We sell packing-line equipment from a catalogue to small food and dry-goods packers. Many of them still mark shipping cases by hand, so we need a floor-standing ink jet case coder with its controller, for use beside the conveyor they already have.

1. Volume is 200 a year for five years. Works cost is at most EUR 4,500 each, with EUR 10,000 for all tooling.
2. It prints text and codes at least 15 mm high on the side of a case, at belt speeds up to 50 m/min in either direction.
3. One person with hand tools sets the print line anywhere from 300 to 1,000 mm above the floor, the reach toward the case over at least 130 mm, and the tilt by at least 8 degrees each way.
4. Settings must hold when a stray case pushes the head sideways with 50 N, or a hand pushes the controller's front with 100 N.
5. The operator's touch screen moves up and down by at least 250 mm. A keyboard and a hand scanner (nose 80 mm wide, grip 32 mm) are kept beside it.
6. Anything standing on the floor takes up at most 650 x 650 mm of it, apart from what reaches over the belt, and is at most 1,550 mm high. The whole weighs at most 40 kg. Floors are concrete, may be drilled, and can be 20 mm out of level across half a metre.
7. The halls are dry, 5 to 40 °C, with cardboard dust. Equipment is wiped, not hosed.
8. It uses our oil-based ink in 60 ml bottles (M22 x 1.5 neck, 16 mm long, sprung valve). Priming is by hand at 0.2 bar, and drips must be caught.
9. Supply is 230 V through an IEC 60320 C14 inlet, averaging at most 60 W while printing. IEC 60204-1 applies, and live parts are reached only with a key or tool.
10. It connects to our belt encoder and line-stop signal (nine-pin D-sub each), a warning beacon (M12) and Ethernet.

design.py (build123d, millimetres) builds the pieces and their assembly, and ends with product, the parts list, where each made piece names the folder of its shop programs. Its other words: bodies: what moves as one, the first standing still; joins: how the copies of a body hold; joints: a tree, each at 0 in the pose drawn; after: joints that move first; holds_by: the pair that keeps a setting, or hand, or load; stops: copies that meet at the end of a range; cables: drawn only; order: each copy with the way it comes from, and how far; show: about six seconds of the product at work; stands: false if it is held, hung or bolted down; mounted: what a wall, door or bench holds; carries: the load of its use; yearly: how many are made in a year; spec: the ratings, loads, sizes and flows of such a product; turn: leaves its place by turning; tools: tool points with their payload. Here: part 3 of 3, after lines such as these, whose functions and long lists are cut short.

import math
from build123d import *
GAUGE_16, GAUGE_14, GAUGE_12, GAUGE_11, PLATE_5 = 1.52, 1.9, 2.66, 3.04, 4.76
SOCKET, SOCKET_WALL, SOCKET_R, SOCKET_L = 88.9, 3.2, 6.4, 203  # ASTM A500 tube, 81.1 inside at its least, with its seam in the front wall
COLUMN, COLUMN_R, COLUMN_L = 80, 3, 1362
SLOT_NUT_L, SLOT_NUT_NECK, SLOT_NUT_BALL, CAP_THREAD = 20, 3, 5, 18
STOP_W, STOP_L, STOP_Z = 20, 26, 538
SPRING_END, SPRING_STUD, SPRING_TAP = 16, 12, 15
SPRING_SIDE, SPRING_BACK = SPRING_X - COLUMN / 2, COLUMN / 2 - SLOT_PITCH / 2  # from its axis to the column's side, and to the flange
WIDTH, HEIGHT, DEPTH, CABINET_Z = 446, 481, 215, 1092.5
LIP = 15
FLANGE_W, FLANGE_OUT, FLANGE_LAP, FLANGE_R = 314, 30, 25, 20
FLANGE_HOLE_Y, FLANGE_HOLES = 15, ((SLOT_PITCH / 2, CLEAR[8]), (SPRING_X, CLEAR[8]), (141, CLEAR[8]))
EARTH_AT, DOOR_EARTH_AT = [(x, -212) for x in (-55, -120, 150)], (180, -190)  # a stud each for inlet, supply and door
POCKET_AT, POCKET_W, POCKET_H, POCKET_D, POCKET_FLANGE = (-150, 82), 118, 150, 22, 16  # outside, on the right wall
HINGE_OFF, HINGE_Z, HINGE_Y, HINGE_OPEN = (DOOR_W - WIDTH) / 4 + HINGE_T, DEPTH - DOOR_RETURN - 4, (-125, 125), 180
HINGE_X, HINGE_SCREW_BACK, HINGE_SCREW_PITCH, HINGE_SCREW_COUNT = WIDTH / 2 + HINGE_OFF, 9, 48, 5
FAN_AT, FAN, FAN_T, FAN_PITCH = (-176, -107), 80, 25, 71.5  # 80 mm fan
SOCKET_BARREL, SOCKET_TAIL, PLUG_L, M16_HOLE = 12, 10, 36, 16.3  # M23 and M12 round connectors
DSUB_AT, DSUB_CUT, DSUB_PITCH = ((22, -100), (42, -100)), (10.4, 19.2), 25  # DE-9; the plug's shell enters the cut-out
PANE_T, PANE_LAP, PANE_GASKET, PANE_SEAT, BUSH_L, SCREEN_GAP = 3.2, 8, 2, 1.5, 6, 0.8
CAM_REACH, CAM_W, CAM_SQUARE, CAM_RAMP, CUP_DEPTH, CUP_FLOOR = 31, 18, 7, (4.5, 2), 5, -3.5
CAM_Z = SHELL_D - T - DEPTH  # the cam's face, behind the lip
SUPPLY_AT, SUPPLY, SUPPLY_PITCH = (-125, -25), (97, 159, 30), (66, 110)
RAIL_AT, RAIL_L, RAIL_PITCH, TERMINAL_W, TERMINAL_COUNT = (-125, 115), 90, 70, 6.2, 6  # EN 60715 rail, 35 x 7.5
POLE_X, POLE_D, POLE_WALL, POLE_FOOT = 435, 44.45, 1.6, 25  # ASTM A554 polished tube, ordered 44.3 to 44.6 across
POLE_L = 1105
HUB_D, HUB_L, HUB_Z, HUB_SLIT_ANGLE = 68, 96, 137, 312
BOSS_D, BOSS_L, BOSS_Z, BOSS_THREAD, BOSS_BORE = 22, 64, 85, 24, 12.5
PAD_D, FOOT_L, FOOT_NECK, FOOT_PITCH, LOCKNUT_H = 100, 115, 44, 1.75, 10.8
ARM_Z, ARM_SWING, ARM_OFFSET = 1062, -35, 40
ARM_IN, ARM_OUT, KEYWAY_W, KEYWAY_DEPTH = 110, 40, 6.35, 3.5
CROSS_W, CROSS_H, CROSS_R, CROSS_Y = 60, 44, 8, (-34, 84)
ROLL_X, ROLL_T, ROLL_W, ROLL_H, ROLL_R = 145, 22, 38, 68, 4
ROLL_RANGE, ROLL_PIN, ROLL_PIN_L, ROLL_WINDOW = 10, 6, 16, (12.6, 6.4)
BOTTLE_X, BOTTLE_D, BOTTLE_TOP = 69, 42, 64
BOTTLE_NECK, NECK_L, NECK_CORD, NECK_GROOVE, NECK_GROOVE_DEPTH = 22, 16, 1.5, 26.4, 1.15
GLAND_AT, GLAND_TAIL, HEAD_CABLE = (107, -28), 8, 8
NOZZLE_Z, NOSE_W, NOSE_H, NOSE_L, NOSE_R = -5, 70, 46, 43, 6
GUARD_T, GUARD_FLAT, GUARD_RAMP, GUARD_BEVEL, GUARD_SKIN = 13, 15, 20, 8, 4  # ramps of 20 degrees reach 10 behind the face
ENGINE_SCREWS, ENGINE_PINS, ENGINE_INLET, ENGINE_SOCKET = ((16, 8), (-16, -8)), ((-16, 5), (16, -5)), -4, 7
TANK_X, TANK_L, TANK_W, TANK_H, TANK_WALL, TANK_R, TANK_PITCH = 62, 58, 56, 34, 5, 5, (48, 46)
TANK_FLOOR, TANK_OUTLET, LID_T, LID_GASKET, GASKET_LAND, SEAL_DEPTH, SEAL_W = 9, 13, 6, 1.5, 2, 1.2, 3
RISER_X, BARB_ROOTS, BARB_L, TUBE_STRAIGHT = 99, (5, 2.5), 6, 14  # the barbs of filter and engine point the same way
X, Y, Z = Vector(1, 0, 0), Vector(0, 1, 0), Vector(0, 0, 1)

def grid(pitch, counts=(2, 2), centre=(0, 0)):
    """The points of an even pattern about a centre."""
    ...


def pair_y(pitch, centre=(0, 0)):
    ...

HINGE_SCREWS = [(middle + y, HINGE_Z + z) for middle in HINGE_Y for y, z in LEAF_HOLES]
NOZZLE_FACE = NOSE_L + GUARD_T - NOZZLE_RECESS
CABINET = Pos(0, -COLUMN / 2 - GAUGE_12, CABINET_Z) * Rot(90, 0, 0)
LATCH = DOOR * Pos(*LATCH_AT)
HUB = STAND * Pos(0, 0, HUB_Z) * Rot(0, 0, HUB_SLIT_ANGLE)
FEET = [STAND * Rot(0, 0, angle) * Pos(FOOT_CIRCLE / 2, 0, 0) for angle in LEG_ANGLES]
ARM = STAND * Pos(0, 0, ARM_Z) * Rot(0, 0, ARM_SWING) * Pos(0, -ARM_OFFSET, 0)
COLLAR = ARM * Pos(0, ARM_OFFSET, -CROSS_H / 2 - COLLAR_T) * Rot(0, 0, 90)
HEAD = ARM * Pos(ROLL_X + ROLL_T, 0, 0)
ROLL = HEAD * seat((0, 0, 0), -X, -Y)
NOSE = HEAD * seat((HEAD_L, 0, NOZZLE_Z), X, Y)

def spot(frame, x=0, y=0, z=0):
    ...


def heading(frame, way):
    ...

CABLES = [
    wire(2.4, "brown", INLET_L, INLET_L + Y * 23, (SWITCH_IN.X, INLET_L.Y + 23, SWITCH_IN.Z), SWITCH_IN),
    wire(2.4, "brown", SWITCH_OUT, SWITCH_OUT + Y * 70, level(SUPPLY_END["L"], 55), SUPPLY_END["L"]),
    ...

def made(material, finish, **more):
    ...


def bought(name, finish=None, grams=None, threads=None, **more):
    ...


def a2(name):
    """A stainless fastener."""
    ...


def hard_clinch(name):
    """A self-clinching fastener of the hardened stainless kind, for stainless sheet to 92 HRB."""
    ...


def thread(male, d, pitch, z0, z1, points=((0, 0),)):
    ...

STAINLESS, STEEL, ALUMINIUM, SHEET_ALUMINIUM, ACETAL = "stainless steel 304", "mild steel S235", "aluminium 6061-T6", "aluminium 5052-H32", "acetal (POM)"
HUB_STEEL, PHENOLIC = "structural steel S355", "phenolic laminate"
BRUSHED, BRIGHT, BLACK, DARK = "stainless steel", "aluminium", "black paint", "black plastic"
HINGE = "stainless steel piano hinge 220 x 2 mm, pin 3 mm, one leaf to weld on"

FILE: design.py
GAS_SPRING = "gas spring 8/18, stroke 300 mm, 684 mm between end axes, 140 N fully out, swivel ends with M8 stud and M8 thread"  # with a grease chamber at the seal, as its rod points up
QUARTER_TURN = "flush quarter-turn latch 61 mm for a square key 8 mm, stainless steel, with detents at 0 and 90 degrees"
M12_SOCKET_THREADS = thread(True, 16, 1.5, 0, -SOCKET_TAIL) + thread(False, 12, 1, SOCKET_BARREL, 3)
M16_LOCKNUT = bought("locknut M16 x 1.5", "zinc steel", 3, thread(False, 16, 1.5, 0, 3))
FKM = "rubber FKM"  # the ink is oil-based

# body: {piece: (copies, what it is)}
PIECES = {
    "frame": {  # column and tripod are two stands, anchored to the same floor
        "Base plate": (1, made(STEEL, "#6b6b68 paint")),
        "Column socket": (1, made(STEEL, "#8f8f8a paint")),
        "Column": (1, made("aluminium 6063-T6", BRIGHT)),
        "Column cap": (1, made(SHEET_ALUMINIUM, BRIGHT)),
        "Column stop": (1, made(STAINLESS, BRUSHED)),
        "Gas spring tube": (1, bought(GAS_SPRING, BLACK, 270, [{"male": True, "d": 8, "pitch": 1.25, "from": [SPRING_SIDE, 0, 0], "to": [SPRING_SIDE + SPRING_STUD, 0, 0]}])),
        "Slot nut": (6, bought("T-slot nut M8 with spring ball, slot 10", "zinc steel", 19, thread(False, 8, 1.25, SLOT_NUT_NECK, -7))),
        "Column screw": (7, a2("ISO7380 M8x16")),
        "Socket set screw": (2, a2("ISO4026 M8x20")),
        "Tripod hub": (1, made(HUB_STEEL, BLACK)),
        "Pinch bolt": (2, a2("ISO4762 M6x16")),
        "Tripod leg": (3, made(STEEL, BLACK)),
        "Foot boss": (3, made(STEEL, BLACK, threads=thread(False, 12, FOOT_PITCH, 0, BOSS_THREAD))),
        "Pole": (1, made(STAINLESS, BRUSHED)),
        "Pole cap": (1, made(ACETAL, DARK)),
        "Cap pin": (1, bought("coiled spring pin ISO 8750 4 x 16, stainless steel", BRUSHED, 1)),
    },
    **{f"foot {k}": {"Levelling foot": (1, bought("swivel levelling foot M12, pad 100 mm with two anchor holes", "#77746e paint", 230, thread(True, 12, FOOT_PITCH, FOOT_NECK, FOOT_L)))} for k in (1, 2, 3)},
    **{f"locknut {k}": {"Foot locknut": (1, bought("ISO4032 M12"))} for k in (1, 2, 3)},
    "cabinet": {
        "Slot nut": (4, None),
        "Flange screw": (4, a2("ISO7380 M8x16")),
        "Gas spring rod": (1, bought(GAS_SPRING, BRUSHED, 180, [{"male": False, "d": 8, "pitch": 1.25, "from": [0, -SPRING_BACK, 0], "to": [0, SPRING_TAP - SPRING_BACK, 0]}])),
        "Spring screw": (1, a2("ISO7380 M8x16")),
        "Cabinet shell": (1, made(STAINLESS, BRUSHED)),
        "Top panel": (1, made(STAINLESS, BRUSHED)),
        "Bottom panel": (1, made(STAINLESS, BRUSHED)),
        "Mounting flange": (2, made(STAINLESS, BRUSHED)),
        "Keyboard pocket": (1, made(STAINLESS, BRUSHED)),
        "Keyboard": (1, bought("sealed compact USB keyboard with coiled lead 1.5 m, 5 V 0.1 W", DARK, 300)),
        "Scanner holster": (1, made("ABS", "#b4b0a6 plastic")),
        "Holster screw": (2, a2("ISO7380 M4x8")),
        "Holster washer": (2, a2("ISO7089 M4")),
        "Holster clinch nut": (2, hard_clinch("CLINCH M4")),
        "Hinge clinch nut": (len(HINGE_SCREWS), hard_clinch("CLINCH M3")),
        "Hinge frame leaf": (2, bought(HINGE, BRUSHED, 130, material=STAINLESS)),
        "Hinge screw": (len(HINGE_SCREWS), a2("ISO10642 M3x6")),
        "Chassis standoff": (4, hard_clinch("STANDOFF M5x12")),
        "Earth stud": (len(EARTH_AT), hard_clinch("STUD M5x12")),
        "Earth ring terminal": (len(EARTH_AT), bought("ring terminal M5, tinned copper", "zinc steel", 1)),
        "Earth lock washer": (len(EARTH_AT), bought("toothed lock washer M5, stainless steel", BRUSHED, 0.3)),
        "Earth nut": (len(EARTH_AT), bought("ISO4032 M5")),
        "Wire saddle": (1, bought("self-adhesive wire saddle with cable tie, PA66", "white plastic", 3)),
        "Fan": (1, bought("fan 80 x 25, 24 V 2 W, with M4 inserts", DARK, 80, thread(False, 4, 0.7, 0, FAN_T, grid((FAN_PITCH, FAN_PITCH))))),
        "Filter mesh": (1, bought("fan filter mesh 80 mm, stainless steel", "#7d7870 paint", 6)),
        "Filter frame": (1, made(STAINLESS, BRUSHED)),
        "Fan screw": (4, a2("ISO7380 M4x12")),
        "Mains inlet": (1, bought("IEC 60320 C14 mains inlet 250 V with 2 A fuse and line filter", DARK, 55)),
        "Inlet receptacle": (3, bought("fully insulated push-on receptacle 6.3 x 0.8, 300 V 10 A", "red plastic", 1)),
        "Inlet clinch nut": (2, hard_clinch("CLINCH M3")),
        "Inlet screw": (2, a2("ISO7380 M3x8")),
        "Mains switch": (1, bought("SWITCH rocker")),
        "Switch receptacle": (2, bought("fully insulated push-on receptacle 4.8 x 0.8, 300 V 10 A", "red plastic", 1)),
        "Head socket": (1, bought("M23 panel socket, 16 poles, 150 V 7 A", "blackened steel", 50, thread(True, 20, 1.5, 0, -SOCKET_TAIL) + thread(False, 23, 1, SOCKET_BARREL, 3))),
        "Head socket nut": (1, bought("locknut M20 x 1.5", "zinc steel", 5, thread(False, 20, 1.5, 0, 3))),
        "Head plug": (1, bought("M23 cable plug, 16 poles, keyed, 150 V 7 A", DARK, 50, thread(True, 23, 1, 0, -7))),
        "M12 socket": (2, bought("M12 panel socket, 4 poles, A-coded, 250 V 4 A", "zinc steel", 15, M12_SOCKET_THREADS)),
        "USB socket": (2, bought("M12 panel socket with USB 2.0 lead, 5 poles, B-coded, 60 V 4 A", "zinc steel", 15, M12_SOCKET_THREADS)),
        "Network socket": (1, bought("M12 panel socket with Ethernet lead, 4 poles, D-coded, 60 V 4 A", "zinc steel", 15, M12_SOCKET_THREADS)),
        "M12 socket nut": (5, M16_LOCKNUT),
        "Socket cap": (3, bought("M12 sealing cap", DARK, 2, thread(True, 12, 1, 0, -7))),
        "Sensor plug": (1, bought("M12 cable plug, 4 poles, A-coded, 250 V 4 A", DARK, 10, thread(True, 12, 1, 0, -7))),
        "Keyboard plug": (1, bought("M12 cable plug, 5 poles, B-coded, 60 V 4 A", DARK, 10, thread(True, 12, 1, 0, -7))),
        "D-sub socket": (2, bought("D-sub socket DE-9 with M3 nuts, 125 V 5 A", DARK, 8, thread(False, 3, 0.5, 0, -5, pair_y(DSUB_PITCH)))),
        "Jack screw": (4, bought("D-sub jack screw M3", "zinc steel", 1, thread(True, 3, 0.5, 0, -6.5))),
        "Chassis plate": (1, made(SHEET_ALUMINIUM, BRIGHT)),
        "Chassis screw": (4, a2("ISO7380 M5x10")),
        "Power supply": (1, bought("enclosed power supply, 100-240 V to 24 V 6.5 A 150 W, with terminal guard", BRIGHT, 480, thread(False, 4, 0.7, 0, 6, grid(SUPPLY_PITCH)))),
        "Supply screw": (4, a2("ISO7380 M4x6")),
        "Chassis clinch nut": (6, bought("CLINCH M4")),
        "DIN rail": (1, bought("DIN rail EN 60715 35 x 7.5", "zinc steel", 32)),
        "Rail screw": (2, a2("ISO7380 M4x6")),
        "Terminal block": (TERMINAL_COUNT, bought("clip-on terminal block 4 mm2, 800 V 32 A, with bridge", "grey plastic", 10)),
        "Wire duct": (2, bought("slotted wire duct 25 x 25, PVC", "grey plastic", 40)),
        "Duct screw": (4, a2("ISO7380 M4x6")),
        "Board standoff": (12, bought("STANDOFF M3x10")),
        "Processor board": (1, made("FR4", "green plastic")),
        "Interface board": (1, made("FR4", "green plastic")),
        "Drive board": (1, made("FR4", "green plastic")),
        "Board screw": (12, a2("ISO7380 M3x8")),
    },
    "door": {
        "Door": (1, made(STAINLESS, BRUSHED)),
        "Hinge door leaf": (2, bought(HINGE, BRUSHED, 58, material=STAINLESS)),
        "Door gasket": (1, made("foam", "black rubber")),
        "Window gasket": (1, made("foam", "black rubber")),
        "Window seat": (1, made("rubber EPDM", "black rubber")),
        "Window pane": (1, bought("toughened glass pane 291 x 208 x 3.2, grey tint", "dark grey clear", 480, material="glass")),
        "Weld bush": (6, bought("tapped weld stud M4, 8 x 6, stainless steel", BRUSHED, 2, thread(False, 4, 0.7, 0, BUSH_L), material=STAINLESS)),
        "Display frame": (1, made(SHEET_ALUMINIUM, BLACK)),
        "Frame screw": (6, a2("ISO7380 M4x6")),
        "Frame clinch nut": (4, bought("CLINCH M4")),
        "Panel computer": (1, bought("panel computer with 10.1 inch through-glass touch display, 24 V 18 W", "#2b333d plastic", 1300)),
        "Computer screw": (4, a2("ISO7380 M4x6")),
        "Door guide": (1, made(ACETAL, DARK)),
        "Guide screw": (4, a2("ISO7380 M4x12")),
        "Door earth stud": (1, bought("weld stud M5 x 12, stainless steel", BRUSHED, 2, thread(True, 5, 0.8, 1, 12), material=STAINLESS)),
        "Earth ring terminal": (1, None),
        "Earth lock washer": (1, None),
        "Earth nut": (1, None),
        "Wire saddle": (2, None),
        "Latch cup": (1, bought(QUARTER_TURN, BRUSHED, 60, material=STAINLESS)),
        "Door clinch nut": (2, hard_clinch("CLINCH M3")),
        "Cup screw": (2, a2("ISO10642 M3x6")),
    },
    "latch": {
        "Latch handle": (1, bought(QUARTER_TURN, BRUSHED, 18, thread(False, 4, 0.7, CAM_Z - 2.5, 0), material=STAINLESS)),
        "Latch cam": (1, bought("latch cam 31 mm with lead-in ramps, square 7, stainless steel", BRUSHED, 10, material=STAINLESS)),
        "Cam washer": (1, bought("large washer ISO 7093 M4", BRUSHED, 1)),
        "Cam screw, thread lock": (1, a2("ISO7380 M4x8")),
    },
    "collar": {
        "Height collar": (1, made(ALUMINIUM, BRIGHT)),
        "Collar screw": (1, a2("ISO4762 M6x20")),
    },
    "cross clamp": {
        "Cross clamp": (1, made(ALUMINIUM, BRIGHT)),
        "Clamp screw": (2, a2("ISO4762 M8x30")),
        "Key screw": (1, a2("ISO4762 M6x12")),
    },
    "arm": {
        "Arm": (1, made("stainless steel 303", BRUSHED)),
        "Roll stop pin": (1, bought("ISO2338 6x16")),
    },
    "head": {
        "Head clamp": (1, made(ALUMINIUM, BRIGHT)),
        "Roll screw": (1, a2("ISO4762 M6x35")),
        "Head screw": (2, a2("ISO4762 M6x25")),
        "Head housing": (1, made(ALUMINIUM, BLACK)),
        "Head cover": (1, made(SHEET_ALUMINIUM, BLACK)),
        "Cover screw": (4, a2("ISO7380 M3x8")),
        "Cable gland": (1, bought("split cable gland M16 x 1.5 with strain relief, for a cable of 8 mm", DARK, 4, thread(True, 16, 1.5, 0, -GLAND_TAIL))),
        "Gland nut": (1, M16_LOCKNUT),
        "Engine insulator": (1, made(PHENOLIC, "brown plastic")),
        "Print engine": (1, bought("piezo ink jet print engine, 32 channels, 19 mm, 48 V, with driver, heater 24 V 20 W, thermistor and thermal fuse", BRUSHED, 110)),
        "Engine dowel": (2, bought("ISO2338 3x12")),
        "Engine screw": (2, a2("ISO4762 M3x12")),
        "Engine plug": (1, bought("keyed crimp plug, 16 poles, 1 mm pitch, 50 V 1 A", "white plastic", 1)),
        "Float plug": (1, bought("keyed crimp plug, 2 poles, 50 V 1 A", "white plastic", 0.2)),
        "Head nose": (1, made(ALUMINIUM, BLACK)),
        "Nose screw": (2, a2("ISO4762 M4x45")),
        "Nozzle seal": (1, made("foam", "black rubber")),  # closed-cell FKM sponge
        "Nozzle guard": (1, made(ALUMINIUM, "black anodised aluminium")),
        "Guard screw": (4, a2("ISO7380 M3x8")),
        "Ink reservoir": (1, made(ALUMINIUM, BRIGHT)),
        "Opener pin": (1, a2("ISO2338 4x26")),
        "Reservoir gasket": (1, made(FKM, "black rubber")),
        "Reservoir lid": (1, made(ALUMINIUM, BRIGHT)),
        "Reservoir screw": (4, a2("ISO4762 M4x45")),
        "Neck O-ring": (1, bought("ORING 22x1.5", material=FKM)),
        "Ink bottle": (1, bought("bottle of oil-based case ink, 60 ml, neck M22 x 1.5 with sprung poppet valve", DARK, 80, thread(True, BOTTLE_NECK, 1.5, 0, -NECK_L), material="HDPE")),
        "Float switch": (1, bought("miniature float switch M8 with face seal, reed contact 50 V 0.5 A", "white plastic", 5, thread(True, 8, 1.25, 0, LID_T + 2), material="PP")),
        "Vent barb": (1, bought("swivel tee barb M5 with face seal, for 2 x 3 tube, stainless steel", BRUSHED, 3, thread(True, 5, 0.8, 0, -5))),
        "Ink filter": (1, bought("swivel filter elbow M6 with face seal, 10 micron, stainless steel", BRUSHED, 12, [{"male": True, "d": 6, "pitch": 1, "from": [0, 0, 0], "to": [-TANK_WALL, 0, 0]}])),
        "Ink tube": (1, bought("ink tube 3 x 5, FKM", DARK, 1, material=FKM)),
        "Tube clip": (2, bought("spring band hose clip 5 mm, stainless steel", BRUSHED, 0.3)),
        "Primer": (1, bought("primer bulb pump, 1.5 ml a stroke, with inlet and outlet check valves, M12 x 1", "#e6dcd0 plastic", 12, thread(True, 12, 1, 0, -4))),
        "Breather": (1, bought("screw-shut vent valve M8 with oil-tight membrane filter", BRUSHED, 10, thread(True, 8, 1.25, 0, -4))),
        "Photocell bracket": (1, made(STAINLESS, BLACK)),
        "Drip tray": (1, made(ALUMINIUM, BLACK)),
        "Drip pad": (1, made("felt", "dark grey felt")),
        "Tray screw": (2, a2("ISO7380 M4x12")),
        "Photocell": (1, bought("diffuse photoelectric sensor M18 x 1 with background suppression, 150 mm, 24 V 0.5 W", "chrome", 45, thread(True, 18, 1, -18, 28))),
        "Photocell nut": (2, bought("locknut M18 x 1", "chrome", 7, thread(False, 18, 1, 0, 4))),
    },
}
COPIES, BODIES = {}, {}
for body, listed in PIECES.items():
    for name, (count, _) in listed.items():
        new = [f"{name}-{len(COPIES.get(name, [])) + k + 1}" for k in range(count)]
        COPIES.setdefault(name, []).extend(new)
        BODIES.setdefault(body, []).extend(new)


def copies(*names):
    """Copies by their own names, or all those of a piece."""
    return [copy for name in names for copy in COPIES.get(name, [name])]


def joined(how, to, *names):
    return [[copy, to, how] for copy in copies(*names)]


def put(way, travel, *names):
    return {"put": copies(*names), "from": way, "travel": travel}


def from_inside(way, *names):
    """Through the cabinet's open front."""
    return {"put": copies(*names), "path": [way * 20, X * LIP, -Y * DEPTH]}


def group(name, first, *steps):
    return {"group": name, "steps": [{"put": [first]}, *steps]}


ALONG, ASIDE = heading(ARM, X), heading(ARM, Y)
SLOT_NUTS = COPIES["Slot nut"]
CABINET_DOWN = CABINET_Z - HEIGHT / 2 - FLANGE_OUT - STOP_Z - STOP_L / 2
CABINET_UP = PLATE_5 + COLUMN_L - CABINET_Z - HEIGHT / 2 - FLANGE_HOLE_Y - SLOT_NUT_L / 2
HEAD_DOWN = spot(COLLAR).Z - HUB_Z - HUB_L

FOOT_TURN = 360 * (BOSS_Z - LOCKNUT_H - FOOT_NECK) / FOOT_PITCH  # 30 mm of levelling
HEAD_UP = POLE_FOOT + POLE_L - ARM_Z - CROSS_H / 2
HEAD_CLEAR = -500  # with the stands so close, the head passes under cabinet and door

product = {
    "name": "High-resolution ink jet case coder with controller stand and print head stand",
    "yearly": 200,
    "pieces": {name: what if "bought" in what else {"folder": name.lower().replace(" ", "_"), **what} for listed in PIECES.values() for name, (_, what) in listed.items() if what},
    "bodies": BODIES,
    "joins": [
        *joined("weld", "Base plate-1", "Column socket"),  # MIG fillet
        *joined("weld", "Tripod hub-1", "Tripod leg"),
        *[[boss, leg, "weld"] for boss, leg in zip(COPIES["Foot boss"], COPIES["Tripod leg"])],
        *joined("weld", "Cabinet shell-1", "Top panel", "Bottom panel", "Mounting flange"),  # TIG; the lips' corner seams are welded too but drawn open
        *joined("weld", "Door-1", "Hinge door leaf", "Weld bush", "Door earth stud"),  # TIG and stud welds
        *joined("weld", "Cabinet shell-1", "Keyboard pocket"),  # spot welds
        *joined("press", "Cabinet shell-1", "Holster clinch nut", "Hinge clinch nut", "Chassis standoff", "Earth stud"),
        *joined("press", "Bottom panel-1", "Inlet clinch nut"),
        *joined("snap", "Bottom panel-1", "Mains switch"),
        *joined("press", "Mains inlet-1", "Inlet receptacle"),
        *joined("press", "Mains switch-1", "Switch receptacle"),
        *joined("press", "Chassis plate-1", "Chassis clinch nut", "Board standoff"),
        *joined("clamp", "DIN rail-1", "Terminal block"),
        *joined("press", "Door-1", "Door clinch nut"),
        *joined("glue", "Door-1", "Door gasket", "Window gasket", *COPIES["Wire saddle"][1:]),  # self-adhesive; gaskets are drawn unsqueezed
        *joined("glue", "Cabinet shell-1", "Wire saddle-1"),
        *joined("glue", "Display frame-1", "Window seat"),
        *joined("glue", "Window pane-1", "Window gasket", "Window seat"),  # both are adhesive on both faces, and the seat carries the pane's weight
        *joined("press", "Display frame-1", "Frame clinch nut"),
        *joined("rests", "Keyboard pocket-1", "Keyboard"),
        *joined("clamp", "Pole-1", "Tripod hub"),
        *joined("press", "Pole cap-1", "Cap pin"),
        *joined("press", "Arm-1", "Roll stop pin"),
        *joined("press", "Head housing-1", "Engine dowel"),
        *joined("press", "Ink reservoir-1", "Opener pin"),
        *joined("press", "Ink tube-1", "Ink filter", "Print engine"),  # pushed over their barbs
        *joined("clamp", "Ink tube-1", "Tube clip"),
        *joined("press", "Print engine-1", "Engine plug", "Float plug"),
        *joined("rests", "Drip tray-1", "Drip pad"),
    ],
    "joints": [
        {"name": "cabinet height", "type": "slide", "on": "frame", "moves": "cabinet", "at": spot(CABINET), "axis": Z, "range": [-CABINET_DOWN, CABINET_UP], "holds_by": ["Mounting flange-1", "Column-1"]},
        *[{"name": f"level {k}", "type": "screw", "on": "frame", "moves": f"foot {k}", "at": spot(at, z=BOSS_Z), "axis": Z, "pitch": FOOT_PITCH, "range": [0, FOOT_TURN], "after": {f"locknut {k}": -FOOT_TURN}} for k, at in enumerate(FEET, 1)],
        *[{"name": f"locknut {k}", "type": "screw", "on": f"foot {k}", "moves": f"locknut {k}", "at": spot(at, z=BOSS_Z), "axis": Z, "pitch": FOOT_PITCH, "range": [-FOOT_TURN, 0]} for k, at in enumerate(FEET, 1)],
        # The slack collar can turn on the pole as well; only its slide is listed
        {"name": "head height", "type": "slide", "on": "frame", "moves": "collar", "at": spot(COLLAR), "axis": Z, "range": [-HEAD_DOWN, HEAD_UP], "holds_by": ["Height collar-1", "Pole-1"]},
        # The swing has no stop: the range is the one turn that the cables allow
        {"name": "head swing", "type": "hinge", "on": "collar", "moves": "cross clamp", "at": spot(ARM, y=ARM_OFFSET), "axis": Z, "range": [-180, 180], "after": {"head height": HEAD_CLEAR}, "holds_by": ["Cross clamp-1", "Pole-1"]},
        {"name": "head approach", "type": "slide", "on": "cross clamp", "moves": "arm", "at": spot(ARM), "axis": ALONG, "range": [-ARM_IN, ARM_OUT], "holds_by": ["Cross clamp-1", "Arm-1"]},
        {"name": "head roll", "type": "hinge", "on": "arm", "moves": "head", "at": spot(ROLL, z=ROLL_T / 2), "axis": ALONG, "range": [-ROLL_RANGE, ROLL_RANGE], "holds_by": ["Head clamp-1", "Arm-1"]},
        {"name": "door", "type": "hinge", "on": "cabinet", "moves": "door", "at": spot(CABINET, HINGE_X, HINGE_Y[0], HINGE_Z), "axis": Z, "range": [0, HINGE_OPEN], "after": {"latch": 90, "head height": HEAD_CLEAR}, "holds_by": ["Latch cam-1", "Cabinet shell-1"]},
        {"name": "latch", "type": "hinge", "on": "door", "moves": "latch", "at": spot(LATCH), "axis": -Y, "range": [0, 90], "holds_by": ["Latch handle-1", "Latch cup-1"]},
    ],
    "stops": [
        {"joint": "cabinet height", "at": -CABINET_DOWN, "between": ["Mounting flange-1", "Column stop-1"]},
        {"joint": "cabinet height", "at": CABINET_UP, "between": [SLOT_NUTS[-1], "Column cap-1"]},
        {"joint": "head height", "at": -HEAD_DOWN, "between": ["Height collar-1", "Tripod hub-1"]},
        {"joint": "head height", "at": HEAD_UP, "between": ["Cross clamp-1", "Pole cap-1"]},
        *[{"joint": "head approach", "at": at, "between": ["Arm-1", "Key screw-1"]} for at in (-ARM_IN, ARM_OUT)],
        *[{"joint": "head roll", "at": at, "between": ["Head clamp-1", "Roll stop pin-1"]} for at in (-ROLL_RANGE, ROLL_RANGE)],
        *[{"joint": "door", "at": HINGE_OPEN, "between": list(pair)} for pair in zip(COPIES["Hinge door leaf"], COPIES["Hinge frame leaf"])],
    ],
    # No axis is powered, so there are no drives: the conveyor moves the cases past the head.
    "tools": [{"on": "Nozzle guard-1", "at": spot(NOSE, z=NOSE_L + GUARD_T), "payload_kg": 0}],
    "cables": CABLES,
    "order": [
        {"put": ["Base plate-1"]},
        put(Z, 30, "Column socket"),
        group("column", "Column-1", put(-Z, 700, *SLOT_NUTS[:6]), put(-Y, 20, "Column stop"), put(-Y, 30, "Column screw-5")),
        put(Z, SOCKET_L + 20, "@column"),
        put(Y, 30, *COPIES["Column screw"][:4]),
        put(-Y, 30, "Socket set screw"),
        put(Z, 600, *SLOT_NUTS[6:8]),
        put(Z, 60, *SLOT_NUTS[8:]),
        group("chassis", "Chassis plate-1", put(Y, 20, "Chassis clinch nut", "Board standoff"),
              put(-Y, 20, "DIN rail"), *[put(X, RAIL_L, copy) for copy in COPIES["Terminal block"]],
              put(-Y, 20, "Power supply", "Wire duct", "Processor board", "Interface board", "Drive board"),
              put(Y, 20, "Supply screw"), put(-Y, 40, "Rail screw", "Duct screw", "Board screw")),
        group("door", "Door-1", put(Y, 30, "Weld bush", "Door earth stud"), put(X, 30, "Hinge door leaf", "Hinge frame leaf"),
              put(Y, 30, "Door clinch nut", "Door guide", "Window gasket", "Door gasket", *COPIES["Wire saddle"][1:], "Earth ring terminal-4"), put(-Y, 30, "Guide screw"),
              put(Y, 30, "Window pane", "Earth lock washer-4"), put(Y, 30, "Earth nut-4"),
              group("display", "Display frame-1", put(-Y, 20, "Frame clinch nut", "Window seat"), put(Y, 20, "Panel computer"), put(Y, 50, "Computer screw")),
              put(Y, 40, "@display"), put(Y, 50, "Frame screw")),
        group("cabinet", "Cabinet shell-1", put(X, 20, "Keyboard pocket", "Holster clinch nut"), put(-X, 20, "Hinge clinch nut"), put(Y, 20, "Chassis standoff", "Earth stud"),
              group("bottom", "Bottom panel-1", put(Z, 20, "Inlet clinch nut")), put(-Z, 30, "@bottom"), put(Z, 30, "Top panel"), put(Y, 20, "Mounting flange"),
              from_inside(Z, "Fan", "D-sub socket"),
              put(-Z, 60, "Filter mesh", "Mains inlet", "Mains switch", "Head socket", "M12 socket-1", "Jack screw"), put(-Z, 20, "Filter frame"),
              put(-Z, 30, "Fan screw", "Inlet screw"), from_inside(Z, "Head socket nut", "M12 socket nut-1"), put(Z, 30, "M12 socket-2"), from_inside(-Z, "M12 socket nut-2"),
              put(X, 30, "USB socket", "Network socket"), from_inside(-X * 2, *COPIES["M12 socket nut"][2:]),
              put(-X, 20, "Scanner holster"), put(-X, 80, "Holster washer"), put(-X, 80, "Holster screw"),
              put(-Y, DEPTH, "@chassis"), put(-Y, DEPTH, "Chassis screw"), from_inside(-X * 2, "Wire saddle-1"), from_inside(Z * 2, "Inlet receptacle", "Switch receptacle"),
              *[put(-Y, DEPTH, *COPIES[name][:-1]) for name in ("Earth ring terminal", "Earth lock washer", "Earth nut")],
              put(-Y, 80, "@door"), put(X, 20, "Hinge screw"),
              {"group": "latch", "steps": [{"put": ["Latch cup-1", "Latch handle-1"]}, put(Y, 20, "Latch cam"), put(Y, 20, "Cam washer"), put(Y, 20, "Cam screw, thread lock")]},
              {"put": ["@latch"], "turn": {"at": spot(LATCH), "axis": -Y, "angle": 180}, "path": [-Y * (CUP_DEPTH + 0.4), -X * 11, -Y * 30]},
              put(-Y, 20, "Cup screw")),
        put(-Y, 40, "@cabinet"),
        put(-Y, 30, "Flange screw"),
        put(-X, 30, "Gas spring tube", "Gas spring rod"),
        put(-Y, 30, "Spring screw"),
        put(Z, 30, "Column cap"),
        put(Z, 30, *COPIES["Column screw"][5:]),
        group("reservoir", "Ink reservoir-1", put(Z, 30, "Opener pin"), put(ALONG, 20, "Ink filter"), put(Z, 20, "Reservoir gasket"),
              group("lid", "Reservoir lid-1", put(-Z, 20, "Float switch"), put(Z, 20, "Vent barb", "Neck O-ring")), put(Z, 40, "@lid")),
        group("head", "Head housing-1", put(ALONG, 20, "Engine dowel"), put(Z, 90, "@reservoir"), put(Z, 90, "Reservoir screw"),
              put(ALONG, 20, "Engine insulator"), put(ALONG, 50, "Print engine"), put(ALONG, 60, "Engine screw"),
              group("tube", "Ink tube-1", put(-ASIDE, 10, "Tube clip")), {"put": ["@tube"], "path": [ASIDE * (BARB_L + 2), Z * 70]},
              put(ALONG, 60, "Head nose"), put(ALONG, 60, "Nose screw"), put(ALONG, 20, "Nozzle seal"),
              put(ALONG, 20, "Nozzle guard"), put(ALONG, 20, "Guard screw"), put(-ASIDE, 30, "Primer", "Breather"), put(Z, 40, "Engine plug", "Float plug"),
              put(-Z, 20, "Photocell bracket"), group("tray", "Drip tray-1", put(Z, 20, "Drip pad")), put(-Z, 20, "@tray"), put(-Z, 20, "Tray screw"),
              group("photocell", "Photocell-1", put(-ALONG, 30, "Photocell nut-1")), put(-ALONG, 40, "@photocell"), put(ALONG, 30, "Photocell nut-2"),
              group("cover", "Head cover-1", put(Z, 20, "Cable gland"), put(-Z, 20, "Gland nut")), put(Z, 20, "@cover"), put(Z, 20, "Cover screw"),
              put(Z, 70, "Ink bottle"), put(-ALONG, 20, "Head clamp"), put(-ALONG, 40, "Head screw")),
        group("stand", "Tripod hub-1",
              *[put(heading(at, X), 20, f"{name}-{k}") for name in ("Tripod leg", "Foot boss") for k, at in enumerate(FEET, 1)],
              put(-Z, 20, "Foot locknut"), put(-Z, 80, "Levelling foot"), put(Z, 250, "Pole"),
              put(heading(HUB, Y), 28, "Pinch bolt"),
              put(Z, 150, "Height collar"), put(heading(COLLAR, Y), 30, "Collar screw"), put(Z, 150, "Cross clamp"), put(Z, 30, "Pole cap"), put(Y, 30, "Cap pin"),
              put(ALONG, 40, "Clamp screw-1"), put(ALONG, 120, "Arm"), put(Z, 40, "Clamp screw-2", "Key screw"),
              put(ALONG, 40, "@head"), put(-ASIDE, 45, "Roll stop pin", "Roll screw")),
        put(X, 100, "@stand"),
        put(Z, POCKET_H + 10, "Keyboard", "Socket cap-1"),
        put(X, 30, "Keyboard plug", *COPIES["Socket cap"][1:]),
        put(-Z, 30, "Head plug", "Sensor plug"),  # only their coupling nuts turn
    ],
    "show": [
        {"move": {"head height": -450}, "seconds": 1.2},
        {"move": {"head swing": -55, "head approach": -ARM_IN}, "seconds": 1},
        {"move": {"head approach": ARM_OUT, "head roll": ROLL_RANGE}, "seconds": 0.9},
        {"move": {"head roll": 0, "cabinet height": -150}, "seconds": 0.8},
        {"move": {"latch": 90}, "seconds": 0.4},
        {"move": {"door": 110}, "seconds": 1.3},
        {"light": True, "seconds": 0.8},
    ],
    "stands": False,
    "mounted": copies("Base plate", "Levelling foot"),  # the site's floor anchors, four M10 in the plate and two M8 in each pad, are left out
    "carries": [{"on": ["Head housing-1"], "newtons": 12}],
    "spec": {
        "grams": 39000,
        "volts": 230, "watts": 60,
        "loads": [{"on": "Door-1", "newtons": 100, "way": [0, 1, 0]}, {"on": "Nozzle guard-1", "newtons": 50, "way": ASIDE}],  # a hand on the door; a case that brushes the head
        "flows": [{"of": "oil-based ink", "bar": 0.2, "in": spot(HEAD, BOTTLE_X, 0, BOTTLE_TOP - 10), "out": spot(NOSE, 0, ENGINE_INLET, NOZZLE_FACE - 3), "bore": 1.5}],
    },
}
